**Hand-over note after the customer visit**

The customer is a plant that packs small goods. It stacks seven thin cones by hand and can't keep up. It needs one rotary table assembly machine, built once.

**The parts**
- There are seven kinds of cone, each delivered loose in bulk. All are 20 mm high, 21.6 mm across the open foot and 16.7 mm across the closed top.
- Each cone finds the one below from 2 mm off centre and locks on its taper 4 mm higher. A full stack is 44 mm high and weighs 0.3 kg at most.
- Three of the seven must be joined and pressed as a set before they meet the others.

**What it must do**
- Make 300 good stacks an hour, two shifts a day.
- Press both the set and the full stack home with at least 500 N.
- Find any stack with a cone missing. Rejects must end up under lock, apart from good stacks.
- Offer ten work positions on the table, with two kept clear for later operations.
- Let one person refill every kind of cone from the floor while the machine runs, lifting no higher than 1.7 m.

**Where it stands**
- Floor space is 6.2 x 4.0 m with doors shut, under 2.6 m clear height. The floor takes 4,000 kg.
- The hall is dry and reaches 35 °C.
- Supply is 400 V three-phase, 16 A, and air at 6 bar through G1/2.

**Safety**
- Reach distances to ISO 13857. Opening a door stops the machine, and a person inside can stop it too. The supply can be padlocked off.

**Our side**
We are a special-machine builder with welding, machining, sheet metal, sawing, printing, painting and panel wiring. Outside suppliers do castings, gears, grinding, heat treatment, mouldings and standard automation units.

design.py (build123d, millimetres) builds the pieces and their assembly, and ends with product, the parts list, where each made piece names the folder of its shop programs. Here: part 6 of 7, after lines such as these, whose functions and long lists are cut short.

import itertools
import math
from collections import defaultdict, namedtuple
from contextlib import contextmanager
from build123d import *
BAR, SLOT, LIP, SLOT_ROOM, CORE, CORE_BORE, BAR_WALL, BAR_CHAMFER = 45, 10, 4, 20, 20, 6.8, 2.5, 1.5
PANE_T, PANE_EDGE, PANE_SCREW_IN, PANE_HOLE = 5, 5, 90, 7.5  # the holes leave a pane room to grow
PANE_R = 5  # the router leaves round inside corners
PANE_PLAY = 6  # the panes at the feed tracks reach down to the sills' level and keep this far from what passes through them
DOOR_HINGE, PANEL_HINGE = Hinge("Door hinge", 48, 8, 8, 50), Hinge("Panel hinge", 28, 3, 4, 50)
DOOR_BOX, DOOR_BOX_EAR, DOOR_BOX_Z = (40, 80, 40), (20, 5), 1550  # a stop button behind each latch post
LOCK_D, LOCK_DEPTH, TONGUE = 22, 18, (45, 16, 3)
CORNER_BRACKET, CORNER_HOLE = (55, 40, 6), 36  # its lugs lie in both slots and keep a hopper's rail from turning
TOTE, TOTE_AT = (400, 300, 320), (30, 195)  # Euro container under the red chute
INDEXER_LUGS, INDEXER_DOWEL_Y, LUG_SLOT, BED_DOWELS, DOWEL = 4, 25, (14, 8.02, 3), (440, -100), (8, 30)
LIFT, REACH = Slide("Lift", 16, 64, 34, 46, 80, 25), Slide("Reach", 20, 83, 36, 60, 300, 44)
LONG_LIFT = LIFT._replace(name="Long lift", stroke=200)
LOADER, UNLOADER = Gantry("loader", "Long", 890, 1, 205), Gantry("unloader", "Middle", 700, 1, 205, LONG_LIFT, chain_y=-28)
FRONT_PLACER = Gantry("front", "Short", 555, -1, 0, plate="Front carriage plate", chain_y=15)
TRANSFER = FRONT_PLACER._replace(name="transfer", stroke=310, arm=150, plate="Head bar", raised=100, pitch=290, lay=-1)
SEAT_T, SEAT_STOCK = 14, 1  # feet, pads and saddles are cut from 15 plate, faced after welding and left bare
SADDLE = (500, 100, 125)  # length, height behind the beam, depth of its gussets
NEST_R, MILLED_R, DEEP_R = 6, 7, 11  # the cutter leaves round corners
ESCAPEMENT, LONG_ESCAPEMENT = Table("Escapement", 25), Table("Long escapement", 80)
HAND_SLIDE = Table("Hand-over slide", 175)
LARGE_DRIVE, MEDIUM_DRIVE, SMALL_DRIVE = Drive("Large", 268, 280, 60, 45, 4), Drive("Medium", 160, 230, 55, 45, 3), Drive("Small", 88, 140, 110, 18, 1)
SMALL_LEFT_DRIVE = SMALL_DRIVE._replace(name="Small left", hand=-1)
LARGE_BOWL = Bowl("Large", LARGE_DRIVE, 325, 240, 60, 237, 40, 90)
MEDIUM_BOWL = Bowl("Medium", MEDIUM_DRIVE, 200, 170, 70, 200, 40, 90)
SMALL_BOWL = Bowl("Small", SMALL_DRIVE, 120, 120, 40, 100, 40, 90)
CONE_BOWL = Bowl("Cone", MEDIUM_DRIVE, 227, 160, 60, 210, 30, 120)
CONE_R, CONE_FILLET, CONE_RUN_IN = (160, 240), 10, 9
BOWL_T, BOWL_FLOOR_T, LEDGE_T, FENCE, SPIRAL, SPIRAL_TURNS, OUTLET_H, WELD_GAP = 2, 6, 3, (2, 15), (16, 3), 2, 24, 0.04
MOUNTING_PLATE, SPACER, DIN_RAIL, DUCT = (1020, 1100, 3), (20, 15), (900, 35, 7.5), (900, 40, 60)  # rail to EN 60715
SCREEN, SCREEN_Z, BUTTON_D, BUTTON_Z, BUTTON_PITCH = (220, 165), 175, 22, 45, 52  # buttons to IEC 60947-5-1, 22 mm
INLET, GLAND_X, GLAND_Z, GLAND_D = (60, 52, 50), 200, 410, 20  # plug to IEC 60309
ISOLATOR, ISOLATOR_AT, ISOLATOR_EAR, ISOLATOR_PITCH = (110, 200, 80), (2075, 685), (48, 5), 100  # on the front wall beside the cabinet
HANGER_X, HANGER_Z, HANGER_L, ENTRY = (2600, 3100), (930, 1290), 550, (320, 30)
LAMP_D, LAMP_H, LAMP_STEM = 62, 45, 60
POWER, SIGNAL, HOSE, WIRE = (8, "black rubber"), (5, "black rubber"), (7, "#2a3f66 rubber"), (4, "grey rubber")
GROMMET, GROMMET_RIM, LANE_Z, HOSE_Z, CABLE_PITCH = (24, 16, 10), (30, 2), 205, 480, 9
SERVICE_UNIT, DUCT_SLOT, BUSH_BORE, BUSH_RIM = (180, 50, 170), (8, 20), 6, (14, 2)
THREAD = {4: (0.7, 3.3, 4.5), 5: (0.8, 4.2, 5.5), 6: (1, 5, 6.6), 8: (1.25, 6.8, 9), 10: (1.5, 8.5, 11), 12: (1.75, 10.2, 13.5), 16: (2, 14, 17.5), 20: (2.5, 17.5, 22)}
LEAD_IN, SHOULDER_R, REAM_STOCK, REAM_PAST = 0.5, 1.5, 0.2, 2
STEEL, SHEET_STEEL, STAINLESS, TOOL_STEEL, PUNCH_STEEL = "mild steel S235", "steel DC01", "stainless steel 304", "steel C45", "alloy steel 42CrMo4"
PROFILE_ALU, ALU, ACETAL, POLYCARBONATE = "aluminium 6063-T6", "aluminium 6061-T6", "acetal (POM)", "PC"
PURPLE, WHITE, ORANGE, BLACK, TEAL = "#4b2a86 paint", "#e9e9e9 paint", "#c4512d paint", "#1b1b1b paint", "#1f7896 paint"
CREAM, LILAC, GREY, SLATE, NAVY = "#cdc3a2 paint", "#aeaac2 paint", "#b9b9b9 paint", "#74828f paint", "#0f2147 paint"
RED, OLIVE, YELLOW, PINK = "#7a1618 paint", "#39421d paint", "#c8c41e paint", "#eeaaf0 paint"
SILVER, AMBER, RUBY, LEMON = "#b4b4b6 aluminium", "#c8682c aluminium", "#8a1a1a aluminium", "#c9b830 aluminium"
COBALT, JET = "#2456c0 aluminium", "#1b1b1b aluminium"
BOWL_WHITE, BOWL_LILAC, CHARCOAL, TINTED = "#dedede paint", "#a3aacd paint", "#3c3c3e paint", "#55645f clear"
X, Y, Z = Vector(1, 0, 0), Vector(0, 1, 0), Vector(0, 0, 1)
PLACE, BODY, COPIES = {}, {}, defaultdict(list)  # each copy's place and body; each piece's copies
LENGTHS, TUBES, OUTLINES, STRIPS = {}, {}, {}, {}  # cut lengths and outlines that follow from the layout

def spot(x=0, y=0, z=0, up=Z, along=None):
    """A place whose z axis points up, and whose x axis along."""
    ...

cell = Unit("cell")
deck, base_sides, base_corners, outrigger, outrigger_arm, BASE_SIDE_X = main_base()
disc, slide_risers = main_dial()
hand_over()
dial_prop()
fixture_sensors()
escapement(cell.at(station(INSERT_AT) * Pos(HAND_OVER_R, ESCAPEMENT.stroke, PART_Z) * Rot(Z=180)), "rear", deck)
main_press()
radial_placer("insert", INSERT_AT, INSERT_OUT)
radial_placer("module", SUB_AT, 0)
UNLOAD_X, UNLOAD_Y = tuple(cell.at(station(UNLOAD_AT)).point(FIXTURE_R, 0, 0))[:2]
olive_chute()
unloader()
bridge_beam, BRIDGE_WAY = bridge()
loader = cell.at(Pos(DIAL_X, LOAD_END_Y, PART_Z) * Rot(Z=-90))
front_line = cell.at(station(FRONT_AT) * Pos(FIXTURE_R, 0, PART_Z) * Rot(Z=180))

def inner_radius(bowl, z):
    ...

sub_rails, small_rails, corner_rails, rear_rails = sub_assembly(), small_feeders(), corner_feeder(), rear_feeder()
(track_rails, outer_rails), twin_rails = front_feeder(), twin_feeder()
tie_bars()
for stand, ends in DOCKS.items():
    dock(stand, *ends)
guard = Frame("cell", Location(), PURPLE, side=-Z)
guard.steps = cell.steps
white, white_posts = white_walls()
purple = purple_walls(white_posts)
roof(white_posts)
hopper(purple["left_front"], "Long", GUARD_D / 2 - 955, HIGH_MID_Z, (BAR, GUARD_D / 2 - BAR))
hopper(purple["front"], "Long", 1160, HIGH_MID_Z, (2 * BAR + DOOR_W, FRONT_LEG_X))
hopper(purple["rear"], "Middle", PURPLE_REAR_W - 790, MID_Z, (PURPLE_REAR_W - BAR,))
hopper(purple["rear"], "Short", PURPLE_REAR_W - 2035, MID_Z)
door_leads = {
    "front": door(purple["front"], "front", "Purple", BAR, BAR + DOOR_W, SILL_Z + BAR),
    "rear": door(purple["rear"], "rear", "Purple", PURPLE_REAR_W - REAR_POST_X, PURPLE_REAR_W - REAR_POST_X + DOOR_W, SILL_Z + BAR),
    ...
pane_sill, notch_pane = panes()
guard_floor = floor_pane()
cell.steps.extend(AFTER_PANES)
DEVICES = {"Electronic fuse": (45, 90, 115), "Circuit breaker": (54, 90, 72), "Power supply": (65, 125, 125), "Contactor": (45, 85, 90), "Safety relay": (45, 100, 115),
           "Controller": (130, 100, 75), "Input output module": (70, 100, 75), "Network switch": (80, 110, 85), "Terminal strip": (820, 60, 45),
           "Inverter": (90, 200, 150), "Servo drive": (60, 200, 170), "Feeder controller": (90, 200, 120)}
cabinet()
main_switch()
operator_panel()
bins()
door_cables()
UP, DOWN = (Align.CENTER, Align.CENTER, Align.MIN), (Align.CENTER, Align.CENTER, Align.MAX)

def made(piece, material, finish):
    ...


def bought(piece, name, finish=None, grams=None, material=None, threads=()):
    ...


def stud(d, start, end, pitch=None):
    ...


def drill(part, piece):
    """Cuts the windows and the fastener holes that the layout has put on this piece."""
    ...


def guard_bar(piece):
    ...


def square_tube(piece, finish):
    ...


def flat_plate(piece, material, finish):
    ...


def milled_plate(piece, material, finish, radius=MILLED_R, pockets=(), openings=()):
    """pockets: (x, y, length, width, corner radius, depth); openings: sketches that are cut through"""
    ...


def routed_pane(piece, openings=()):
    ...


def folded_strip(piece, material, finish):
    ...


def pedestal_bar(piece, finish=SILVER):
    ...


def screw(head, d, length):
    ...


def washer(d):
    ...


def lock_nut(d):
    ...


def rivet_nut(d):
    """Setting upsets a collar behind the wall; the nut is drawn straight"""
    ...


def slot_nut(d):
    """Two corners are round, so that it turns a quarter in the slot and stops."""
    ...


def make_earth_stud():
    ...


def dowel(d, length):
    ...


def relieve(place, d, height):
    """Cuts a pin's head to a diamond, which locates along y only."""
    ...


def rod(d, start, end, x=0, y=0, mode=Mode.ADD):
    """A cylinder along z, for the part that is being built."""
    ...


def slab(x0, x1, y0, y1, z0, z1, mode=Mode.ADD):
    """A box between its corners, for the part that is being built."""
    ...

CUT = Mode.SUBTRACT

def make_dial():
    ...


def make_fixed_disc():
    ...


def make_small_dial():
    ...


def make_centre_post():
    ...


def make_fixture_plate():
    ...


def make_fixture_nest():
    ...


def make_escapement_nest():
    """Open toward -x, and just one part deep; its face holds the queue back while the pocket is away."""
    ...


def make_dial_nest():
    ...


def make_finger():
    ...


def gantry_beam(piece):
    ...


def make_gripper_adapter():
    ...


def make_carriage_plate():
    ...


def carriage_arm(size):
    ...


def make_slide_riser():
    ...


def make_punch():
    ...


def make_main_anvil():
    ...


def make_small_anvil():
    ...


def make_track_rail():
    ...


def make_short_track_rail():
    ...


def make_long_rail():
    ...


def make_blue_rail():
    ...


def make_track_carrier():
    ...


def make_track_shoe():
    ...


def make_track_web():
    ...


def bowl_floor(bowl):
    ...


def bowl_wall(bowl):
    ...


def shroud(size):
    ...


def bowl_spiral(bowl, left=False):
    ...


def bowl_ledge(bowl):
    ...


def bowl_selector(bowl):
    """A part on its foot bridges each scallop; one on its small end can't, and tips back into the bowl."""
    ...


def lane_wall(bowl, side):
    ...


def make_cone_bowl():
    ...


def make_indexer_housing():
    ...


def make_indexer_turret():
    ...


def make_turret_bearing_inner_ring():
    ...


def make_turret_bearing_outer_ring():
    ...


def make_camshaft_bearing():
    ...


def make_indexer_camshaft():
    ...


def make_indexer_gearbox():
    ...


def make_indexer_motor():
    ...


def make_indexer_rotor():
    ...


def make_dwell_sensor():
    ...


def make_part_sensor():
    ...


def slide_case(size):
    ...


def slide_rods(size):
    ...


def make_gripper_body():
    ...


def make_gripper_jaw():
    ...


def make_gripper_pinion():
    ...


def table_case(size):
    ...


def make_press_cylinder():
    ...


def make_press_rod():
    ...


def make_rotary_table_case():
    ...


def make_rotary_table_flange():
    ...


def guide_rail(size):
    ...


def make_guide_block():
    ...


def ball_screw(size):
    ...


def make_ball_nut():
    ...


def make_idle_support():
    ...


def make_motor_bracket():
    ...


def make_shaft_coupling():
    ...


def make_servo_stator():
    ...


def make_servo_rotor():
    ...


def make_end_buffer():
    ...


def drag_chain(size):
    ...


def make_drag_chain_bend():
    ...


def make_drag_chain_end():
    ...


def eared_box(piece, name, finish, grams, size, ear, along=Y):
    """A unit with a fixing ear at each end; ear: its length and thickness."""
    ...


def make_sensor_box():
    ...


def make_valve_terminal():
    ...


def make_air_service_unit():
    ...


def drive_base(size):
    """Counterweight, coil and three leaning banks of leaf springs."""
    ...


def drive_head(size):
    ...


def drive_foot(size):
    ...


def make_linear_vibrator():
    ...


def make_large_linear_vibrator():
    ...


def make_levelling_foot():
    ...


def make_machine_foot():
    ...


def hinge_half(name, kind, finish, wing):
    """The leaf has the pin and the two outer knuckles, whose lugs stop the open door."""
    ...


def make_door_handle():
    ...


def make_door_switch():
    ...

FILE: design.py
LOCK_NAME = "quarter turn cam lock 22 mm for a square key, with detent and fixing clip"


def make_lock_barrel():
    bought("Lock barrel", LOCK_NAME, "chrome", 45)
    with BuildPart() as barrel:
        rod(LOCK_D, -LEDGE_T, 12)
        rod(LOCK_D + 6, 0.05 - LOCK_DEPTH, -LEDGE_T)
        rod(10.06, -LOCK_DEPTH, 12, mode=CUT)
    return barrel.part


def make_lock_cam():
    bought("Lock cam", LOCK_NAME, "chrome", 45)
    with BuildPart() as cam:
        rod(10, -LOCK_DEPTH, 12.05)
        rod(LOCK_D - 2, 12.05, 14)
        slab(-4, 4, -4, 4, 14, 22)
        slab(-TONGUE[0], TONGUE[1] / 2, -TONGUE[1] / 2, TONGUE[1] / 2, -LOCK_DEPTH - TONGUE[2], -LOCK_DEPTH)
    return cam.part


def make_main_isolator():
    bought("Main isolator", "enclosed isolator switch, 4 poles, 400 V 32 A, with red padlockable handle, 16 A appliance inlet plug to IEC 60309 and cable gland", "#b9b9b9 plastic", 800)
    (width, height, depth), (ear, t), y = ISOLATOR, ISOLATOR_EAR, ISOLATOR_PITCH / 2
    with BuildPart() as case:
        Box(*ISOLATOR, align=UP)
        fillet(case.edges().filter_by(Axis.Z), 8)
        slab(10 - width / 2, width / 2 - 10, 0, height / 2 + ear, 0, t)
        rod(66, depth, depth + 10, 0, y)
        slab(-7, 7, y - 30, y + 30, depth + 10, depth + 32)
        with Locations(spot(0, y + 18, depth + 20, X)):  # for the padlock
            Cylinder(4, 14, mode=CUT)
        rod(INLET[0], depth, depth + INLET[2], 0, -y)
        rod(INLET[1], depth + 12, depth + INLET[2], 0, -y, mode=CUT)
        drill(case, "Main isolator")
    return case.part


def make_inside_stop_button():
    case = eared_box("Inside stop button", "emergency stop button in a slim box, two break contacts, 24 V, keyed M12 sockets for two safety switches in series", "#a01414 plastic", 160, DOOR_BOX, DOOR_BOX_EAR)
    with BuildPart() as station_box:
        add(case)
        rod(18, DOOR_BOX[2], DOOR_BOX[2] + 14)
        rod(32, DOOR_BOX[2] + 14, DOOR_BOX[2] + 26)
        fillet(station_box.edges().sort_by(Axis.Z)[-1], 3)
    return station_box.part


def make_corner_bracket():
    leg, width, t = CORNER_BRACKET
    bought("Corner bracket", f"die-cast corner bracket {leg} x {leg} with lugs for slot {SLOT}", "aluminium", 95)
    with BuildPart() as bracket:
        with BuildSketch(Plane.XZ):
            Polygon((0, 0), (leg, 0), (leg, t), (t, leg), (0, leg), align=None)
        extrude(amount=width / 2, both=True)
        slab(t, leg, t - width / 2, width / 2 - t, t, leg, CUT)
        for start in (10, leg - 10):
            slab(start, start + 10, 0.2 - SLOT / 2, SLOT / 2 - 0.2, -LIP, 0)
            slab(-LIP, 0, 0.2 - SLOT / 2, SLOT / 2 - 0.2, start, start + 10)
        drill(bracket, "Corner bracket")
    return bracket.part


def make_reject_tote():
    length, width, height = TOTE
    bought("Reject tote", f"Euro container {length} x {width} x {height} with hand holes", "#7a1618 plastic", 1500, "PP")
    with BuildPart() as tote:
        Box(*TOTE, align=UP)
        fillet(tote.edges().filter_by(Axis.Z), 12)
        offset(amount=-3, openings=tote.faces().sort_by(Axis.Z)[-1])
        with BuildSketch(Plane.XZ):
            with Locations((0, height - 50)):
                SlotOverall(110, 32)
        extrude(amount=width, both=True, mode=CUT)
    return tote.part


def make_cable_gland():
    bought("Cable gland", f"cable gland M{GLAND_D} with strain relief and fixing clip", "grey plastic", 12)
    with BuildPart() as gland:
        rod(GLAND_D + 0.5, -10, 22)
        with BuildSketch():
            RegularPolygon(GLAND_D / 2 + 3, 6, major_radius=False)
        extrude(amount=6)
        rod(POWER[0], -10, 22, mode=CUT)
    return gland.part


def make_grommet():
    """Its barb behind the wall isn't drawn"""
    bought("Grommet", f"push-in cable grommet for a {GROMMET[0]} mm hole", "black rubber", 4, "rubber")
    with BuildPart() as grommet:
        rod(GROMMET[0], -GROMMET[2], 0)
        rod(GROMMET_RIM[0], 0, GROMMET_RIM[1])
        rod(GROMMET[1], -GROMMET[2], GROMMET_RIM[1], mode=CUT)
    return grommet.part


def make_cable_bush():
    bought("Cable bush", f"push-in sleeve grommet {THREAD[8][2]} x {BAR}", "black rubber", 2, "rubber")
    with BuildPart() as bush:
        rod(THREAD[8][2], -BAR, 0)
        rod(BUSH_RIM[0], 0, BUSH_RIM[1])
        rod(BUSH_BORE, -BAR, BUSH_RIM[1], mode=CUT)
    return bush.part


def make_cable_entry_frame():
    bought("Cable entry frame", "split cable entry frame with strain relief grommets", "black plastic", 180)
    with BuildPart() as frame:
        Box(ENTRY[0] + 50, ENTRY[1] + 20, 10, align=UP)
        Box(*ENTRY, 10, align=UP, mode=CUT)
        drill(frame, "Cable entry frame")
    return frame.part


def make_mounting_rail():
    bought("Mounting rail", f"top hat rail EN 60715, 35 x 7.5 x {DIN_RAIL[0]}", "zinc steel", 300)
    length, width, height = DIN_RAIL
    with BuildPart() as rail:
        Box(length, 27, height, align=UP)
        slab(-length / 2, length / 2, -width / 2, width / 2, height - 1, height)
        slab(-length / 2, length / 2, -12.5, 12.5, 1, height, CUT)
        drill(rail, "Mounting rail")
    return rail.part


def make_wiring_duct():
    bought("Wiring duct", f"slotted wiring duct {DUCT[1]} x {DUCT[2]}", "grey plastic", 350)
    with BuildPart() as trunking:
        Box(*DUCT, align=UP)
        slab(-DUCT[0] / 2, DUCT[0] / 2, 2 - DUCT[1] / 2, DUCT[1] / 2 - 2, 2, DUCT[2], CUT)
        with Locations((0, 0, 12)):
            with GridLocations(DUCT_SLOT[1], 0, DUCT[0] // DUCT_SLOT[1] - 2, 1):
                Box(DUCT_SLOT[0], DUCT[1], DUCT[2], align=UP, mode=CUT)
        drill(trunking, "Wiring duct")
    return trunking.part


def rail_device(piece, name, finish, grams):
    bought(piece, f"{name}, with rail clip", finish, grams)
    width, height, depth = DEVICES[piece]
    with BuildPart() as device:
        slab(-width / 2, width / 2, -height / 2, height / 2, 2, 0.7 * depth)
        slab(-width / 2, width / 2, -height / 4, height / 4, 0.7 * depth, depth)
        slab(-width / 2, width / 2, -DIN_RAIL[1] / 2, DIN_RAIL[1] / 2, 0, DIN_RAIL[2], CUT)
    return device.part


def plate_device(piece, name, finish, grams):
    return eared_box(piece, name, finish, grams, DEVICES[piece], (22, 3))


PANEL_NAME = "touch panel 7 inch, 24 V"


def make_touch_panel():
    bought("Touch panel", PANEL_NAME, "#4a4d55 plastic", 700)
    with BuildPart() as bezel:
        Box(*SCREEN, 7, align=UP)
        Box(SCREEN[0] - 36, SCREEN[1] - 36, 40, align=DOWN)
        slab(30 - SCREEN[0] / 2, SCREEN[0] / 2 - 30, 32 - SCREEN[1] / 2, SCREEN[1] / 2 - 32, 4, 7, CUT)
        drill(bezel, "Touch panel")
    return bezel.part


def make_touch_screen():
    bought("Touch screen", PANEL_NAME, "#9c9cab plastic", 100)
    with BuildPart() as screen:
        slab(30 - SCREEN[0] / 2, SCREEN[0] / 2 - 30, 32 - SCREEN[1] / 2, SCREEN[1] / 2 - 32, 4, 6)
    return screen.part


def push_button(piece, name, finish, d, height):
    bought(piece, f"{name}, 22 mm, with fixing clip", finish, 60)
    with BuildPart() as button:
        rod(BUTTON_D + 0.3, -45, 0)
        rod(29, 0, 8)
        rod(d, height - 12, height)
        rod(18, 0, height)
        fillet(button.edges().sort_by(Axis.Z)[-1], 3)
    return button.part


LAMP_NAME = "stack light 62 mm, red, amber and green LED, 24 V 3 W"


def make_lamp_base():
    bought("Lamp base", LAMP_NAME, "black plastic", 120, threads=[stud(8, 0, -12)])
    with BuildPart() as base:
        rod(8, -12, 0)
        rod(BAR + 15, 0, 8)
        rod(24, 8, LAMP_STEM - 18)
        rod(LAMP_D, LAMP_STEM - 18, LAMP_STEM)
    return base.part


def lamp(piece, finish, height=LAMP_H):
    bought(piece, LAMP_NAME, finish, 60)
    with BuildPart() as tier:
        rod(LAMP_D, 0, height)
    return tier.part


# ---------------------------------------------------------------- pieces that follow from the layout
def make_base_leg():
    return square_tube("Base leg", TEAL)


def make_base_corner_rail():
    return square_tube("Base corner rail", TEAL)


def make_base_side_rail():
    return square_tube("Base side rail", TEAL)


def make_base_beam():
    return square_tube("Base beam", TEAL)


def make_outrigger_arm():
    return square_tube("Outrigger arm", TEAL)


def make_outrigger_bar():
    return square_tube("Outrigger bar", TEAL)


def make_leg_plug():
    return flat_plate("Leg plug", STEEL, BLACK)


def make_base_plug():
    return flat_plate("Base plug", STEEL, TEAL)


def make_reject_door():
    return flat_plate("Reject door", STEEL, RED)


def make_panel_hinge_leaf():
    return hinge_half("Panel hinge", PANEL_HINGE, "zinc steel", False)


def make_panel_hinge_wing():
    return hinge_half("Panel hinge", PANEL_HINGE, "zinc steel", True)


def make_reject_box_floor():
    return flat_plate("Reject box floor", STEEL, RED)


def make_reject_box_wall():
    return folded_strip("Reject box wall", SHEET_STEEL, RED)


def make_deck():
    return flat_plate("Deck", STEEL, CREAM)


def make_indexer_bed():
    return flat_plate("Indexer bed", STEEL, TEAL)


def make_lift_case():
    return slide_case(LIFT)


def make_lift_rods():
    return slide_rods(LIFT)


def make_main_press_foot():
    return flat_plate("Main press foot", STEEL, TEAL)


def make_main_press_head():
    return flat_plate("Main press head", STEEL, TEAL)


def make_reach_case():
    return slide_case(REACH)


def make_reach_rods():
    return slide_rods(REACH)


def make_olive_chute_side():
    return flat_plate("Olive chute side", SHEET_STEEL, OLIVE)


def make_olive_chute_floor():
    return folded_strip("Olive chute floor", SHEET_STEEL, OLIVE)


def make_olive_chute_roof():
    return folded_strip("Olive chute roof", SHEET_STEEL, OLIVE)


def make_olive_chute_arm():
    return flat_plate("Olive chute arm", STEEL, OLIVE)


def make_red_chute_side():
    return flat_plate("Red chute side", SHEET_STEEL, RED)


def make_red_chute_floor():
    return folded_strip("Red chute floor", SHEET_STEEL, RED)


def make_red_chute_roof():
    return folded_strip("Red chute roof", SHEET_STEEL, RED)


def make_red_chute_arm():
    return flat_plate("Red chute arm", STEEL, RED)


def make_bridge_beam():
    return square_tube("Bridge beam", WHITE)


def make_disc_column():
    return square_tube("Disc column", WHITE)


def make_column_foot():
    return flat_plate("Column foot", STEEL, WHITE)


def make_middle_guide_rail():
    return guide_rail(UNLOADER)


def make_middle_chain_tray():
    return flat_plate("Middle chain tray", ALU, "aluminium")


def make_middle_drag_chain():
    return drag_chain(UNLOADER)


def make_long_lift_case():
    return slide_case(LONG_LIFT)


def make_long_lift_rods():
    return slide_rods(LONG_LIFT)


def make_twin_column_foot():
    return flat_plate("Twin column foot", STEEL, WHITE)


def make_long_guide_rail():
    return guide_rail(LOADER)


def make_long_chain_tray():
    return flat_plate("Long chain tray", ALU, "aluminium")


def make_long_drag_chain():
    return drag_chain(LOADER)


def make_short_guide_rail():
    return guide_rail(FRONT_PLACER)


def make_short_chain_tray():
    return flat_plate("Short chain tray", ALU, "aluminium")


def make_short_drag_chain():
    return drag_chain(FRONT_PLACER)


def make_stand_leg_705():
    return square_tube("Stand leg 705", BLACK)


def make_stand_rail_460():
    return square_tube("Stand rail 460", BLACK)


def make_sub_stand_top():
    return flat_plate("Sub stand top", STEEL, GREY)


def make_small_press_column():
    return square_tube("Small press column", WHITE)


def make_small_press_head():
    return flat_plate("Small press head", STEEL, WHITE)


def make_short_riser():
    return folded_strip("Short riser", STEEL, ORANGE)


def make_portal_tie():
    return square_tube("Portal tie", WHITE)


def make_stand_rail_135():
    return square_tube("Stand rail 135", BLACK)


def make_stand_rail_410():
    return square_tube("Stand rail 410", BLACK)


def make_stand_rail_295():
    return square_tube("Stand rail 295", BLACK)


def make_small_stand_top():
    return flat_plate("Small stand top", STEEL, GREY)


def make_small_drive_base():
    return drive_base(SMALL_DRIVE)


def make_small_drive_head():
    return drive_head(SMALL_DRIVE)


def make_small_drive_foot():
    return drive_foot(SMALL_DRIVE)


def make_small_shroud():
    return shroud(SMALL_DRIVE)


def make_small_bowl_floor():
    return bowl_floor(SMALL_BOWL)


def make_small_bowl_wall():
    return bowl_wall(SMALL_BOWL)


def make_small_bowl_spiral():
    return bowl_spiral(SMALL_BOWL)


def make_small_bowl_ledge():
    return bowl_ledge(SMALL_BOWL)


def make_bowl_wiper():
    return flat_plate("Bowl wiper", STAINLESS, BOWL_WHITE)


def make_guide_strip():
    return flat_plate("Guide strip", STAINLESS, BOWL_WHITE)


def make_small_bowl_selector():
    return bowl_selector(SMALL_BOWL)


def make_small_bowl_guide():
    return lane_wall(SMALL_BOWL, "guide")


def make_small_bowl_fence():
    return lane_wall(SMALL_BOWL, "fence")


def make_small_bowl_left_spiral():
    return bowl_spiral(SMALL_BOWL, left=True)


def make_corner_stand_top():
    return flat_plate("Corner stand top", STEEL, GREY)


def make_medium_drive_base():
    return drive_base(MEDIUM_DRIVE)


def make_medium_drive_head():
    return drive_head(MEDIUM_DRIVE)


def make_medium_drive_foot():
    return drive_foot(MEDIUM_DRIVE)


def make_medium_shroud():
    return shroud(MEDIUM_DRIVE)


def make_medium_bowl_floor():
    return bowl_floor(MEDIUM_BOWL)


def make_medium_bowl_wall():
    return bowl_wall(MEDIUM_BOWL)


def make_medium_bowl_spiral():
    return bowl_spiral(MEDIUM_BOWL)


def make_medium_bowl_ledge():
    return bowl_ledge(MEDIUM_BOWL)


def make_medium_bowl_selector():
    return bowl_selector(MEDIUM_BOWL)


def make_medium_bowl_guide():
    return lane_wall(MEDIUM_BOWL, "guide")


def make_medium_bowl_fence():
    return lane_wall(MEDIUM_BOWL, "fence")


def make_stand_leg_645():
    return square_tube("Stand leg 645", BLACK)


def make_rear_stand_top():
    return flat_plate("Rear stand top", STEEL, BLACK)


def make_tall_riser():
    return folded_strip("Tall riser", STEEL, ORANGE)


def make_track_stand_top():
    return flat_plate("Track stand top", STEEL, BLACK)


def make_stand_rail_342():
    return square_tube("Stand rail 342", BLACK)


def make_outer_stand_top():
    return flat_plate("Outer stand top", STEEL, BLACK)


def make_cone_bowl_spiral():
    return bowl_spiral(CONE_BOWL)

def make_cone_bowl_ledge():
    return bowl_ledge(CONE_BOWL)


def make_cone_bowl_selector():
    return bowl_selector(CONE_BOWL)


def make_cone_bowl_guide():
    return lane_wall(CONE_BOWL, "guide")


def make_cone_bowl_fence():
    return lane_wall(CONE_BOWL, "fence")


def make_stand_leg_525():
    return square_tube("Stand leg 525", BLACK)


def make_stand_rail_595():
    return square_tube("Stand rail 595", BLACK)


def make_stand_rail_765():
    return square_tube("Stand rail 765", BLACK)


def make_twin_table_top():
    return flat_plate("Twin table top", STEEL, BLACK)


def make_low_riser():
    return folded_strip("Low riser", STEEL, ORANGE)


def make_large_drive_base():
    return drive_base(LARGE_DRIVE)


def make_large_drive_head():
    return drive_head(LARGE_DRIVE)


def make_large_drive_foot():
    return drive_foot(LARGE_DRIVE)


def make_large_shroud():
    return shroud(LARGE_DRIVE)


def make_large_bowl_floor():
    return bowl_floor(LARGE_BOWL)


def make_large_bowl_wall():
    return bowl_wall(LARGE_BOWL)


def make_large_bowl_spiral():
    return bowl_spiral(LARGE_BOWL)


def make_large_bowl_ledge():
    return bowl_ledge(LARGE_BOWL)


def make_large_bowl_selector():
    return bowl_selector(LARGE_BOWL)


def make_large_bowl_guide():
    return lane_wall(LARGE_BOWL, "guide")


def make_large_bowl_fence():
    return lane_wall(LARGE_BOWL, "fence")


def make_middle_tie():
    return flat_plate("Middle tie", STEEL, YELLOW)


def make_long_tie():
    return flat_plate("Long tie", STEEL, YELLOW)


def make_white_front_rail():
    return guard_bar("White front rail")


def make_angled_rail():
    return guard_bar("Angled rail")


def make_bay_sill():
    return guard_bar("Bay sill")


def make_bay_head():
    return guard_bar("Bay head")


def make_bay_mid_rail():
    return guard_bar("Bay mid rail")


def make_step_rail():
    return guard_bar("Step rail")


def make_step_mullion():
    return guard_bar("Step mullion")


def make_short_wall_rail():
    return guard_bar("Short wall rail")


def make_right_head():
    return guard_bar("Right head")


def make_notch_sill():
    return guard_bar("Notch sill")


def make_notch_post():
    return guard_bar("Notch post")


def make_white_rear_rail():
    return guard_bar("White rear rail")


def make_purple_joining_post():
    return guard_bar("Purple joining post")


def make_purple_front_head():
    return guard_bar("Purple front head")


def make_strip_rail():
    return guard_bar("Strip rail")


def make_strip_post():
    return guard_bar("Strip post")


def make_track_rail_head():
    return guard_bar("Track rail head")


def make_joining_strap():
    return flat_plate("Joining strap", ALU, "aluminium")


def make_front_leg():
    return guard_bar("Front leg")


def make_purple_front_sill():
    return guard_bar("Purple front sill")


def make_front_hopper_rail():
    return guard_bar("Front hopper rail")


def make_purple_rear_rail():
    return guard_bar("Purple rear rail")


def make_rear_hopper_rail():
    return guard_bar("Rear hopper rail")


def make_corner_hopper_rail():
    return guard_bar("Corner hopper rail")


def make_stub_leg():
    return guard_bar("Stub leg")


def make_left_rail():
    return guard_bar("Left rail")


def make_left_front_post():
    return guard_bar("Left front post")


def make_purple_roof_beam():
    return guard_bar("Purple roof beam")


def make_roof_stub():
    return guard_bar("Roof stub")


def make_white_left_beam():
    return guard_bar("White left beam")


def make_white_middle_beam():
    return guard_bar("White middle beam")


def make_white_roof_bar():
    return guard_bar("White roof bar")


def make_step_roof_bar():
    return guard_bar("Step roof bar")


def make_front_corner_tie():
    return flat_plate("Front corner tie", ALU, WHITE)


def make_rear_corner_tie():
    return flat_plate("Rear corner tie", ALU, WHITE)


def make_long_hopper_side():
    return flat_plate("Long hopper side", STAINLESS, BOWL_WHITE)


def make_long_hopper_floor():
    return folded_strip("Long hopper floor", STAINLESS, BOWL_WHITE)


def make_long_hopper_roof():
    return folded_strip("Long hopper roof", STAINLESS, BOWL_WHITE)


def make_hopper_bracket():
    return folded_strip("Hopper bracket", STAINLESS, BOWL_LILAC)


def make_middle_hopper_side():
    return flat_plate("Middle hopper side", STAINLESS, BOWL_WHITE)


def make_middle_hopper_floor():
    return folded_strip("Middle hopper floor", STAINLESS, BOWL_WHITE)


def make_middle_hopper_roof():
    return folded_strip("Middle hopper roof", STAINLESS, BOWL_WHITE)


def make_short_hopper_side():
    return flat_plate("Short hopper side", STAINLESS, BOWL_WHITE)


def make_short_hopper_floor():
    return folded_strip("Short hopper floor", STAINLESS, BOWL_WHITE)


def make_short_hopper_roof():
    return folded_strip("Short hopper roof", STAINLESS, BOWL_WHITE)


def make_tall_door_stile():
    return guard_bar("Tall door stile")


def make_purple_door_rail():
    return guard_bar("Purple door rail")


def make_purple_door_pane():
    return routed_pane("Purple door pane")


def make_door_hinge_leaf():
    return hinge_half("Door hinge", DOOR_HINGE, BLACK, False)


def make_door_hinge_wing():
    return hinge_half("Door hinge", DOOR_HINGE, BLACK, True)


def make_bay_door_rail():
    return guard_bar("Bay door rail")


def make_bay_door_pane():
    return routed_pane("Bay door pane")


def make_short_door_stile():
    return guard_bar("Short door stile")


def make_right_door_rail():
    return guard_bar("Right door rail")


def make_right_door_pane():
    return routed_pane("Right door pane")


def make_angled_door_rail():
    return guard_bar("Angled door rail")


def make_angled_door_pane():
    return routed_pane("Angled door pane")


def make_left_front_lower_pane():
    return routed_pane("Left front lower pane")


def make_left_front_upper_pane():
    return routed_pane("Left front upper pane")


def make_left_rear_lower_pane():
    return routed_pane("Left rear lower pane")


def make_left_rear_upper_pane():
    return routed_pane("Left rear upper pane")


def make_front_hopper_pane():
    return routed_pane("Front hopper pane")


def make_front_track_pane():
    """The outer bowl's rim stands in a window that follows its cone"""
    x, floor, away = (PLACE["Front track pane-1"].inverse() * PLACE["Cone bowl-1"]).position - Z * PANE_T
    flare, high = (CONE_R[1] - CONE_R[0]) / (CONE_BOWL.height - BOWL_T), CONE_BOWL.height + PANE_PLAY
    rim = inner_radius(CONE_BOWL, high) + (BOWL_T + PANE_PLAY) * math.hypot(1, flare)
    half, deep = math.ceil(math.sqrt(rim ** 2 - away ** 2)), math.ceil((rim - away) / flare)
    with BuildSketch(Plane((round(x), floor + high, 0))) as window:
        with BuildLine():
            ThreePointArc((-half, 0), (0, -deep), (half, 0))
            Line((half, 0), (-half, 0))
        make_face()
        fillet(window.vertices(), PANE_R)
    return routed_pane("Front track pane", [window.sketch])


def make_rear_hopper_pane():
    return routed_pane("Rear hopper pane")


def make_corner_hopper_pane():
    return routed_pane("Corner hopper pane")


def make_cabinet_pane():
    return routed_pane("Cabinet pane")


def make_short_wall_pane():
    return routed_pane("Short wall pane")


def make_step_pane():
    return routed_pane("Step pane")


def make_bay_pane():
    return routed_pane("Bay pane")


def make_notch_pane():
    return routed_pane("Notch pane")


def make_floor_pane():
    return milled_plate("Floor pane", POLYCARBONATE, "clear", PANE_R)


def make_cabinet_shell():
    return folded_strip("Cabinet shell", SHEET_STEEL, LILAC)


def make_cabinet_lid():
    return flat_plate("Cabinet lid", SHEET_STEEL, LILAC)


def make_cabinet_plinth():
    return folded_strip("Cabinet plinth", SHEET_STEEL, TEAL)


def make_mounting_plate():
    return flat_plate("Mounting plate", STEEL, "zinc steel")


def make_electronic_fuse():
    return rail_device("Electronic fuse", "electronic circuit breaker, 24 V, 8 channels of 2 A", "#41515c plastic", 170)


def make_circuit_breaker():
    return rail_device("Circuit breaker", "circuit breaker, 3 poles, 400 V 10 A", "white plastic", 380)


def make_contactor():
    return rail_device("Contactor", "contactor 400 V 18 A, coil 24 V, with mirror contact", "grey plastic", 490)


def make_power_supply():
    return rail_device("Power supply", "power supply 230 V to 24 V 20 A", "aluminium", 1300)


def make_safety_relay():
    return rail_device("Safety relay", "safety relay, two channels, manual reset, instant and 0.5 s delayed contacts, 24 V", "yellow plastic", 300)


def make_controller():
    return rail_device("Controller", "programmable controller with fieldbus, 24 V", "#41515c plastic", 550)


def make_input_output_module():
    return rail_device("Input output module", "module with 16 inputs and 16 outputs, 24 V", "#41515c plastic", 310)


def make_network_switch():
    return rail_device("Network switch", "network switch, 16 ports, 24 V", "#41515c plastic", 280)


def make_terminal_strip():
    return rail_device("Terminal strip", "terminal strip, 150 ways, 2.5 mm2, with earth terminals", "grey plastic", 1500)


def make_inverter():
    return plate_device("Inverter", "frequency inverter 400 V 0.75 kW with brake output and safe torque off", "#41515c plastic", 1500)


def make_servo_drive():
    return plate_device("Servo drive", "servo drive 230 V 400 W, 8.5 A peak, with safe torque off", "black plastic", 1100)


def make_feeder_controller():
    return plate_device("Feeder controller", "vibratory feeder controller, 4 channels, 230 V 6 A", "aluminium", 1800)


def make_cabinet_door():
    return folded_strip("Cabinet door", SHEET_STEEL, LILAC)


def make_door_striker():
    return folded_strip("Door striker", STEEL, LILAC)


def make_panel_bracket():
    return folded_strip("Panel bracket", STEEL, LILAC)


def make_panel_box_lid():
    return flat_plate("Panel box lid", SHEET_STEEL, LILAC)


def make_panel_box_shell():
    return folded_strip("Panel box shell", SHEET_STEEL, LILAC)


def make_panel_box_front():
    return flat_plate("Panel box front", SHEET_STEEL, LILAC)


def make_reset_button():
    return push_button("Reset button", "push button, 24 V", "#1c32b4 plastic", 24, 14)


def make_start_button():
    return push_button("Start button", "push button, 24 V", "yellow plastic", 24, 14)


def make_emergency_stop_button():
    return push_button("Emergency stop button", "emergency stop button, two break contacts, 24 V", "#a01414 plastic", 40, 34)


def make_red_lamp():
    return lamp("Red lamp", "#d8322a plastic")


def make_amber_lamp():
    return lamp("Amber lamp", "#d8c23a plastic")


def make_green_lamp():
    return lamp("Green lamp", "#22b43a plastic")


def make_lamp_cap():
    return lamp("Lamp cap", "#55565a plastic", 8)


def make_rack_leg_153():
    return square_tube("Rack leg 153", GREY)


def make_rack_rail_670():
    return square_tube("Rack rail 670", GREY)


def make_rack_rail_435():
    return square_tube("Rack rail 435", GREY)


def make_rack_slat():
    return flat_plate("Rack slat", STEEL, CHARCOAL)


def make_bin_cover():
    return folded_strip("Bin cover", SHEET_STEEL, SLATE)


def make_bin_cover_rim():
    return flat_plate("Bin cover rim", SHEET_STEEL, WHITE)


def make_bin_shell():
    return folded_strip("Bin shell", SHEET_STEEL, NAVY)


def make_bin_side():
    return flat_plate("Bin side", SHEET_STEEL, NAVY)


def make_lock_nut_m20():
    return lock_nut(20)


def make_lock_nut_m12():
    return lock_nut(12)


def make_button_screw_m5x12():
    return screw("Button", 5, 12)


def make_cap_screw_m6x30():
    return screw("Cap", 6, 30)


def make_rivet_nut_m6():
    return rivet_nut(6)


def make_cap_screw_m8x30():
    return screw("Cap", 8, 30)


def make_rivet_nut_m8():
    return rivet_nut(8)


def make_countersunk_screw_m10x40():
    return screw("Countersunk", 10, 40)


def make_cap_screw_m12x65():
    return screw("Cap", 12, 65)


def make_diamond_pin():
    (d, length), head_h = DOWEL, 12
    bought("Diamond pin", f"diamond locating pin {d} x {length}, hardened", "steel")
    with BuildPart() as pin:
        rod(d, 0, length)
        chamfer(pin.edges().filter_by(GeomType.CIRCLE), LEAD_IN)
        relieve(Pos(Z=length - head_h), d, head_h)
    return pin.part


def make_dowel_8x30():
    return dowel(8, 30)


def make_washer_m6():
    return washer(6)


def make_cap_screw_m8x40():
    return screw("Cap", 8, 40)


def make_cap_screw_m5x45():
    return screw("Cap", 5, 45)


def make_cap_screw_m4x20():
    return screw("Cap", 4, 20)


def make_hex_screw_m12x40():
    return screw("Hex", 12, 40)


def make_cap_screw_m5x20():
    return screw("Cap", 5, 20)


def make_cap_screw_m6x40():
    return screw("Cap", 6, 40)


def make_cap_screw_m6x20():
    return screw("Cap", 6, 20)


def make_countersunk_screw_m6x25():
    return screw("Countersunk", 6, 25)


def make_cap_screw_m8x16():
    return screw("Cap", 8, 16)


def make_button_screw_m8x25():
    return screw("Button", 8, 25)


def make_countersunk_screw_m4x16():
    return screw("Countersunk", 4, 16)


def make_reject_box_tab():
    return flat_plate("Reject box tab", STEEL, RED)


def make_name_plate():
    return flat_plate("Name plate", ALU, CREAM)


def make_small_left_drive_base():
    return drive_base(SMALL_LEFT_DRIVE)


def make_tall_riser_rib():
    return flat_plate("Tall riser rib", STEEL, ORANGE)


def make_low_riser_rib():
    return flat_plate("Low riser rib", STEEL, ORANGE)


def make_door_stiffener():
    return square_tube("Door stiffener", LILAC)


def make_holder_bar():
    return flat_plate("Holder bar", ALU, JET)


def make_cap_screw_m6x60():
    return screw("Cap", 6, 60)


def make_sensor_yoke():
    return milled_plate("Sensor yoke", ALU, AMBER, DEEP_R)


def make_prop_base():
    return milled_plate("Prop base", ALU, SILVER)


def make_prop_pedestal():
    return milled_plate("Prop pedestal", ALU, "#3c3c3e aluminium", 10)


def make_prop_pad():
    return milled_plate("Prop pad", ACETAL, "black plastic")


def make_escapement_case():
    return table_case(ESCAPEMENT)


def make_main_press_arm():
    return flat_plate("Main press arm", STEEL, TEAL)


def make_unloader_column():
    return square_tube("Unloader column", WHITE)


def make_column_cap():
    return flat_plate("Column cap", STEEL, WHITE)


def make_column_pad():
    return flat_plate("Column pad", STEEL, WHITE)


def make_red_chute_front():
    return flat_plate("Red chute front", SHEET_STEEL, RED)


def make_red_chute_stay():
    return flat_plate("Red chute stay", STEEL, RED)


def make_carriage_arm_205():
    return carriage_arm(LOADER)


def make_bridge_cap():
    return flat_plate("Bridge cap", STEEL, WHITE)


def make_bridge_duct():
    return square_tube("Bridge duct", WHITE)


def make_beam_saddle():
    """Only the beam's seat is faced, which leaves a shoulder for its lower edge."""
    made("Beam saddle", STEEL, WHITE)
    with BuildPart() as saddle:
        with BuildSketch(Plane.XY.offset(-SEAT_STOCK)):
            Polygon(*OUTLINES["Beam saddle"][0], align=None)
        extrude(amount=SEAT_T + SEAT_STOCK, dir=Z)
        Box(*SADDLE[:2], SEAT_STOCK, align=(Align.CENTER, Align.MIN, Align.MAX), mode=Mode.SUBTRACT)
        drill(saddle, "Beam saddle")
    return saddle.part


def make_front_carriage_plate():
    return milled_plate("Front carriage plate", ALU, AMBER)


def make_cross_bar():
    return milled_plate("Cross bar", ALU, RUBY)


def make_shuttle_yoke():
    return milled_plate("Shuttle yoke", ALU, LEMON)


def make_long_escapement_case():
    return table_case(LONG_ESCAPEMENT)


def make_transfer_ball_screw():
    return ball_screw(TRANSFER)


def make_head_bar():
    return milled_plate("Head bar", ALU, SILVER)


def make_carriage_arm_150():
    return carriage_arm(TRANSFER)


def make_screw_cover():
    return flat_plate("Screw cover", STEEL, BLACK)


def make_yellow_plate_bracket():
    return milled_plate("Yellow plate bracket", ALU, SILVER)


def make_yellow_plate():
    return milled_plate("Yellow plate", ALU, LEMON)


def make_hand_over_slide_case():
    return table_case(HAND_SLIDE)


def make_passer_plate():
    return milled_plate("Passer plate", ALU, SILVER)


def make_stand_leg_565():
    return square_tube("Stand leg 565", BLACK)


def make_angle_bracket():
    return folded_strip("Angle bracket", STEEL, ORANGE)


def make_queue_pad():
    return milled_plate("Queue pad", ALU, COBALT)


def make_yellow_frame():
    return flat_plate("Yellow frame", STEEL, YELLOW)


def make_button_screw_m6x16():
    return screw("Button", 6, 16)


def make_cap_screw_m10x30():
    return screw("Cap", 10, 30)


def make_box_bracket():
    return folded_strip("Box bracket", STEEL, YELLOW)


def make_slot_nut_m6():
    return slot_nut(6)


def make_long_chain_driver():
    return folded_strip("Long chain driver", STEEL, CHARCOAL)


def make_short_chain_driver():
    return folded_strip("Short chain driver", STEEL, CHARCOAL)


def make_pedestal_180():
    return pedestal_bar("Pedestal 180", SILVER)


def make_pedestal_425():
    return pedestal_bar("Pedestal 425", SILVER)


def make_sensor_arm():
    return flat_plate("Sensor arm", ALU, SILVER)


def make_pedestal_253():
    return pedestal_bar("Pedestal 253", RUBY)


def make_unloader_ball_screw():
    return ball_screw(UNLOADER)


def make_gantry_column():
    return square_tube("Gantry column", WHITE)


def make_loader_ball_screw():
    return ball_screw(LOADER)


def make_gantry_arm():
    return square_tube("Gantry arm", WHITE)


def make_front_ball_screw():
    return ball_screw(FRONT_PLACER)


def make_pedestal_173():
    return pedestal_bar("Pedestal 173", SILVER)


def make_tee_stand():
    return milled_plate("Tee stand", ALU, RUBY)


def make_pedestal_60():
    return pedestal_bar("Pedestal 60", JET)


def make_pedestal_433():
    return pedestal_bar("Pedestal 433", RUBY)


def make_dock_plate():
    return flat_plate("Dock plate", STEEL, GREY)


def make_white_post():
    return guard_bar("White post")


def make_white_bar_550():
    return guard_bar("White bar 550")


def make_black_post():
    return guard_bar("Black post")


def make_inner_white_post():
    return guard_bar("Inner white post")


def make_white_rear_post():
    return guard_bar("White rear post")


def make_purple_door_post():
    return guard_bar("Purple door post")


def make_purple_post():
    return guard_bar("Purple post")


def make_purple_roof_bar():
    return guard_bar("Purple roof bar")


def make_unloader_beam():
    return gantry_beam("Unloader beam")


def make_loader_beam():
    return gantry_beam("Loader beam")


def make_front_beam():
    return gantry_beam("Front beam")


def make_transfer_beam():
    return gantry_beam("Transfer beam")


def placed(piece, shape):
    return [PLACE[copy] * shape for copy in COPIES[piece]]


if __name__ == "__main__":
    assembly = Compound(children=[
        *placed("Base leg", make_base_leg()),  # Base leg
        *placed("Base corner rail", make_base_corner_rail()),  # Base corner rail
        *placed("Base side rail", make_base_side_rail()),  # Base side rail
        *placed("Base beam", make_base_beam()),  # Base beam
        *placed("Outrigger arm", make_outrigger_arm()),  # Outrigger arm
        *placed("Outrigger bar", make_outrigger_bar()),  # Outrigger bar
        *placed("Leg plug", make_leg_plug()),  # Leg plug
        *placed("Base plug", make_base_plug()),  # Base plug
        *placed("Machine foot", make_machine_foot()),  # Machine foot
        *placed("Levelling foot", make_levelling_foot()),  # Levelling foot
        *placed("Reject door", make_reject_door()),  # Reject door
        *placed("Lock barrel", make_lock_barrel()),  # Lock barrel
        *placed("Lock cam", make_lock_cam()),  # Lock cam
        *placed("Name plate", make_name_plate()),  # Name plate
        *placed("Panel hinge leaf", make_panel_hinge_leaf()),  # Panel hinge leaf
        *placed("Panel hinge wing", make_panel_hinge_wing()),  # Panel hinge wing
        *placed("Door handle", make_door_handle()),  # Door handle
        *placed("Reject box floor", make_reject_box_floor()),  # Reject box floor
        *placed("Reject box wall", make_reject_box_wall()),  # Reject box wall
        *placed("Reject box tab", make_reject_box_tab()),  # Reject box tab
        *placed("Reject tote", make_reject_tote()),  # Reject tote
        *placed("Valve terminal", make_valve_terminal()),  # Valve terminal
        *placed("Air service unit", make_air_service_unit()),  # Air service unit
        *placed("Deck", make_deck()),  # Deck
        *placed("Indexer bed", make_indexer_bed()),  # Indexer bed
        *placed("Indexer housing", make_indexer_housing()),  # Indexer housing
        *placed("Indexer turret", make_indexer_turret()),  # Indexer turret
        *placed("Indexer camshaft", make_indexer_camshaft()),  # Indexer camshaft
        *placed("Indexer motor", make_indexer_motor()),  # Indexer motor
        *placed("Indexer rotor", make_indexer_rotor()),  # Indexer rotor
        *placed("Indexer gearbox", make_indexer_gearbox()),  # Indexer gearbox
        *placed("Turret bearing outer ring", make_turret_bearing_outer_ring()),  # Turret bearing outer ring
        *placed("Turret bearing inner ring", make_turret_bearing_inner_ring()),  # Turret bearing inner ring
        *placed("Camshaft bearing", make_camshaft_bearing()),  # Camshaft bearing
        *placed("Dwell sensor", make_dwell_sensor()),  # Dwell sensor
        *placed("Grommet", make_grommet()),  # Grommet
        *placed("Dial", make_dial()),  # Dial
        *placed("Fixture plate", make_fixture_plate()),  # Fixture plate
        *placed("Fixture nest", make_fixture_nest()),  # Fixture nest
        *placed("Centre post", make_centre_post()),  # Centre post
        *placed("Fixed disc", make_fixed_disc()),  # Fixed disc
        *placed("Slide riser", make_slide_riser()),  # Slide riser
        *placed("Lift case", make_lift_case()),  # Lift case
        *placed("Lift rods", make_lift_rods()),  # Lift rods
        *placed("Dial nest", make_dial_nest()),  # Dial nest
        *placed("Escapement case", make_escapement_case()),  # Escapement case
        *placed("Escapement nest", make_escapement_nest()),  # Escapement nest
        *placed("Part sensor", make_part_sensor()),  # Part sensor
        *placed("Main press foot", make_main_press_foot()),  # Main press foot
        *placed("Main press head", make_main_press_head()),  # Main press head
        *placed("Press cylinder", make_press_cylinder()),  # Press cylinder
        *placed("Press rod", make_press_rod()),  # Press rod
        *placed("Punch", make_punch()),  # Punch
        *placed("Main anvil", make_main_anvil()),  # Main anvil
        *placed("Reach case", make_reach_case()),  # Reach case
        *placed("Reach rods", make_reach_rods()),  # Reach rods
        *placed("Gripper body", make_gripper_body()),  # Gripper body
        *placed("Gripper jaw", make_gripper_jaw()),  # Gripper jaw
        *placed("Gripper pinion", make_gripper_pinion()),  # Gripper pinion
        *placed("Finger", make_finger()),  # Finger
        *placed("Gripper adapter", make_gripper_adapter()),  # Gripper adapter
        *placed("Olive chute side", make_olive_chute_side()),  # Olive chute side
        *placed("Olive chute floor", make_olive_chute_floor()),  # Olive chute floor
        *placed("Olive chute roof", make_olive_chute_roof()),  # Olive chute roof
        *placed("Olive chute arm", make_olive_chute_arm()),  # Olive chute arm
        *placed("Red chute side", make_red_chute_side()),  # Red chute side
        *placed("Red chute floor", make_red_chute_floor()),  # Red chute floor
        *placed("Red chute roof", make_red_chute_roof()),  # Red chute roof
        *placed("Red chute arm", make_red_chute_arm()),  # Red chute arm
        *placed("Bridge beam", make_bridge_beam()),  # Bridge beam
        *placed("Disc column", make_disc_column()),  # Disc column
        *placed("Column foot", make_column_foot()),  # Column foot
        *placed("Middle guide rail", make_middle_guide_rail()),  # Middle guide rail
        *placed("Guide block", make_guide_block()),  # Guide block
        *placed("Ball nut", make_ball_nut()),  # Ball nut
        *placed("End buffer", make_end_buffer()),  # End buffer
        *placed("Idle support", make_idle_support()),  # Idle support
        *placed("Motor bracket", make_motor_bracket()),  # Motor bracket
        *placed("Shaft coupling", make_shaft_coupling()),  # Shaft coupling
        *placed("Servo stator", make_servo_stator()),  # Servo stator
        *placed("Servo rotor", make_servo_rotor()),  # Servo rotor
        *placed("Middle chain tray", make_middle_chain_tray()),  # Middle chain tray
        *placed("Middle drag chain", make_middle_drag_chain()),  # Middle drag chain
        *placed("Drag chain bend", make_drag_chain_bend()),  # Drag chain bend
        *placed("Carriage plate", make_carriage_plate()),  # Carriage plate
        *placed("Drag chain end", make_drag_chain_end()),  # Drag chain end
        *placed("Long lift case", make_long_lift_case()),  # Long lift case
        *placed("Long lift rods", make_long_lift_rods()),  # Long lift rods
        *placed("Sensor box", make_sensor_box()),  # Sensor box
        *placed("Twin column foot", make_twin_column_foot()),  # Twin column foot
        *placed("Long guide rail", make_long_guide_rail()),  # Long guide rail
        *placed("Long chain tray", make_long_chain_tray()),  # Long chain tray
        *placed("Long drag chain", make_long_drag_chain()),  # Long drag chain
        *placed("Short guide rail", make_short_guide_rail()),  # Short guide rail
        *placed("Short chain tray", make_short_chain_tray()),  # Short chain tray
        *placed("Short drag chain", make_short_drag_chain()),  # Short drag chain
        *placed("Stand leg 705", make_stand_leg_705()),  # Stand leg 705
        *placed("Stand rail 460", make_stand_rail_460()),  # Stand rail 460
        *placed("Sub stand top", make_sub_stand_top()),  # Sub stand top
        *placed("Rotary table case", make_rotary_table_case()),  # Rotary table case
        *placed("Rotary table flange", make_rotary_table_flange()),  # Rotary table flange
        *placed("Small dial", make_small_dial()),  # Small dial
        *placed("Small press column", make_small_press_column()),  # Small press column
        *placed("Small press head", make_small_press_head()),  # Small press head
        *placed("Small anvil", make_small_anvil()),  # Small anvil
        *placed("Short riser", make_short_riser()),  # Short riser
        *placed("Linear vibrator", make_linear_vibrator()),  # Linear vibrator
        *placed("Track carrier", make_track_carrier()),  # Track carrier
        *placed("Blue rail", make_blue_rail()),  # Blue rail
        *placed("Portal tie", make_portal_tie()),  # Portal tie
        *placed("Stand rail 135", make_stand_rail_135()),  # Stand rail 135
        *placed("Stand rail 410", make_stand_rail_410()),  # Stand rail 410
        *placed("Stand rail 295", make_stand_rail_295()),  # Stand rail 295
        *placed("Small stand top", make_small_stand_top()),  # Small stand top
        *placed("Small drive base", make_small_drive_base()),  # Small drive base
        *placed("Small drive head", make_small_drive_head()),  # Small drive head
        *placed("Small drive foot", make_small_drive_foot()),  # Small drive foot
        *placed("Small shroud", make_small_shroud()),  # Small shroud
        *placed("Small bowl floor", make_small_bowl_floor()),  # Small bowl floor
        *placed("Small bowl wall", make_small_bowl_wall()),  # Small bowl wall
        *placed("Small bowl spiral", make_small_bowl_spiral()),  # Small bowl spiral
        *placed("Small bowl selector", make_small_bowl_selector()),  # Small bowl selector
        *placed("Small bowl ledge", make_small_bowl_ledge()),  # Small bowl ledge
        *placed("Small bowl guide", make_small_bowl_guide()),  # Small bowl guide
        *placed("Bowl wiper", make_bowl_wiper()),  # Bowl wiper
        *placed("Guide strip", make_guide_strip()),  # Guide strip
        *placed("Small bowl fence", make_small_bowl_fence()),  # Small bowl fence
        *placed("Track rail", make_track_rail()),  # Track rail
        *placed("Small bowl left spiral", make_small_bowl_left_spiral()),  # Small bowl left spiral
        *placed("Corner stand top", make_corner_stand_top()),  # Corner stand top
        *placed("Medium drive base", make_medium_drive_base()),  # Medium drive base
        *placed("Medium drive head", make_medium_drive_head()),  # Medium drive head
        *placed("Medium drive foot", make_medium_drive_foot()),  # Medium drive foot
        *placed("Medium shroud", make_medium_shroud()),  # Medium shroud
        *placed("Medium bowl floor", make_medium_bowl_floor()),  # Medium bowl floor
        *placed("Medium bowl wall", make_medium_bowl_wall()),  # Medium bowl wall
        *placed("Medium bowl spiral", make_medium_bowl_spiral()),  # Medium bowl spiral
        *placed("Medium bowl selector", make_medium_bowl_selector()),  # Medium bowl selector
        *placed("Medium bowl ledge", make_medium_bowl_ledge()),  # Medium bowl ledge
        *placed("Medium bowl guide", make_medium_bowl_guide()),  # Medium bowl guide
        *placed("Medium bowl fence", make_medium_bowl_fence()),  # Medium bowl fence
        *placed("Stand leg 645", make_stand_leg_645()),  # Stand leg 645
        *placed("Rear stand top", make_rear_stand_top()),  # Rear stand top
        *placed("Tall riser", make_tall_riser()),  # Tall riser
        *placed("Tall riser rib", make_tall_riser_rib()),  # Tall riser rib
        *placed("Short track rail", make_short_track_rail()),  # Short track rail
        *placed("Track stand top", make_track_stand_top()),  # Track stand top
        *placed("Stand rail 342", make_stand_rail_342()),  # Stand rail 342
        *placed("Outer stand top", make_outer_stand_top()),  # Outer stand top

        *placed("Cone bowl", make_cone_bowl()),  # Cone bowl
        *placed("Cone bowl spiral", make_cone_bowl_spiral()),  # Cone bowl spiral
        *placed("Cone bowl selector", make_cone_bowl_selector()),  # Cone bowl selector
        *placed("Cone bowl ledge", make_cone_bowl_ledge()),  # Cone bowl ledge
        *placed("Cone bowl guide", make_cone_bowl_guide()),  # Cone bowl guide
        *placed("Cone bowl fence", make_cone_bowl_fence()),  # Cone bowl fence
        *placed("Stand leg 525", make_stand_leg_525()),  # Stand leg 525
        *placed("Stand rail 595", make_stand_rail_595()),  # Stand rail 595
        *placed("Stand rail 765", make_stand_rail_765()),  # Stand rail 765
        *placed("Twin table top", make_twin_table_top()),  # Twin table top
        *placed("Low riser", make_low_riser()),  # Low riser
        *placed("Low riser rib", make_low_riser_rib()),  # Low riser rib
        *placed("Large linear vibrator", make_large_linear_vibrator()),  # Large linear vibrator
        *placed("Track web", make_track_web()),  # Track web
        *placed("Track shoe", make_track_shoe()),  # Track shoe
        *placed("Long rail", make_long_rail()),  # Long rail
        *placed("Large drive base", make_large_drive_base()),  # Large drive base
        *placed("Large drive head", make_large_drive_head()),  # Large drive head
        *placed("Large drive foot", make_large_drive_foot()),  # Large drive foot
        *placed("Large shroud", make_large_shroud()),  # Large shroud
        *placed("Large bowl floor", make_large_bowl_floor()),  # Large bowl floor
        *placed("Large bowl wall", make_large_bowl_wall()),  # Large bowl wall
        *placed("Large bowl spiral", make_large_bowl_spiral()),  # Large bowl spiral
        *placed("Large bowl selector", make_large_bowl_selector()),  # Large bowl selector
        *placed("Large bowl ledge", make_large_bowl_ledge()),  # Large bowl ledge
        *placed("Large bowl guide", make_large_bowl_guide()),  # Large bowl guide
        *placed("Large bowl fence", make_large_bowl_fence()),  # Large bowl fence
        *placed("Middle tie", make_middle_tie()),  # Middle tie
        *placed("Earth stud", make_earth_stud()),  # Earth stud
        *placed("Long tie", make_long_tie()),  # Long tie
        *placed("White front rail", make_white_front_rail()),  # White front rail
        *placed("Angled rail", make_angled_rail()),  # Angled rail
        *placed("Bay sill", make_bay_sill()),  # Bay sill
        *placed("Bay head", make_bay_head()),  # Bay head
        *placed("Bay mid rail", make_bay_mid_rail()),  # Bay mid rail
        *placed("Step rail", make_step_rail()),  # Step rail
        *placed("Step mullion", make_step_mullion()),  # Step mullion
        *placed("Short wall rail", make_short_wall_rail()),  # Short wall rail
        *placed("Right head", make_right_head()),  # Right head
        *placed("Notch sill", make_notch_sill()),  # Notch sill
        *placed("Notch post", make_notch_post()),  # Notch post
        *placed("White rear rail", make_white_rear_rail()),  # White rear rail
        *placed("Purple joining post", make_purple_joining_post()),  # Purple joining post
        *placed("Purple front head", make_purple_front_head()),  # Purple front head
        *placed("Strip rail", make_strip_rail()),  # Strip rail
        *placed("Strip post", make_strip_post()),  # Strip post
        *placed("Track rail head", make_track_rail_head()),  # Track rail head
        *placed("Joining strap", make_joining_strap()),  # Joining strap
        *placed("Front leg", make_front_leg()),  # Front leg
        *placed("Purple front sill", make_purple_front_sill()),  # Purple front sill
        *placed("Front hopper rail", make_front_hopper_rail()),  # Front hopper rail
        *placed("Purple rear rail", make_purple_rear_rail()),  # Purple rear rail
        *placed("Rear hopper rail", make_rear_hopper_rail()),  # Rear hopper rail
        *placed("Corner hopper rail", make_corner_hopper_rail()),  # Corner hopper rail
        *placed("Stub leg", make_stub_leg()),  # Stub leg
        *placed("Left rail", make_left_rail()),  # Left rail
        *placed("Left front post", make_left_front_post()),  # Left front post
        *placed("Purple roof beam", make_purple_roof_beam()),  # Purple roof beam
        *placed("Roof stub", make_roof_stub()),  # Roof stub
        *placed("White left beam", make_white_left_beam()),  # White left beam
        *placed("White middle beam", make_white_middle_beam()),  # White middle beam
        *placed("White roof bar", make_white_roof_bar()),  # White roof bar
        *placed("Step roof bar", make_step_roof_bar()),  # Step roof bar
        *placed("Front corner tie", make_front_corner_tie()),  # Front corner tie
        *placed("Rear corner tie", make_rear_corner_tie()),  # Rear corner tie
        *placed("Corner bracket", make_corner_bracket()),  # Corner bracket
        *placed("Long hopper side", make_long_hopper_side()),  # Long hopper side
        *placed("Long hopper floor", make_long_hopper_floor()),  # Long hopper floor
        *placed("Long hopper roof", make_long_hopper_roof()),  # Long hopper roof
        *placed("Hopper bracket", make_hopper_bracket()),  # Hopper bracket
        *placed("Middle hopper side", make_middle_hopper_side()),  # Middle hopper side
        *placed("Middle hopper floor", make_middle_hopper_floor()),  # Middle hopper floor
        *placed("Middle hopper roof", make_middle_hopper_roof()),  # Middle hopper roof
        *placed("Short hopper side", make_short_hopper_side()),  # Short hopper side
        *placed("Short hopper floor", make_short_hopper_floor()),  # Short hopper floor
        *placed("Short hopper roof", make_short_hopper_roof()),  # Short hopper roof
        *placed("Tall door stile", make_tall_door_stile()),  # Tall door stile
        *placed("Purple door rail", make_purple_door_rail()),  # Purple door rail
        *placed("Purple door pane", make_purple_door_pane()),  # Purple door pane
        *placed("Door switch", make_door_switch()),  # Door switch
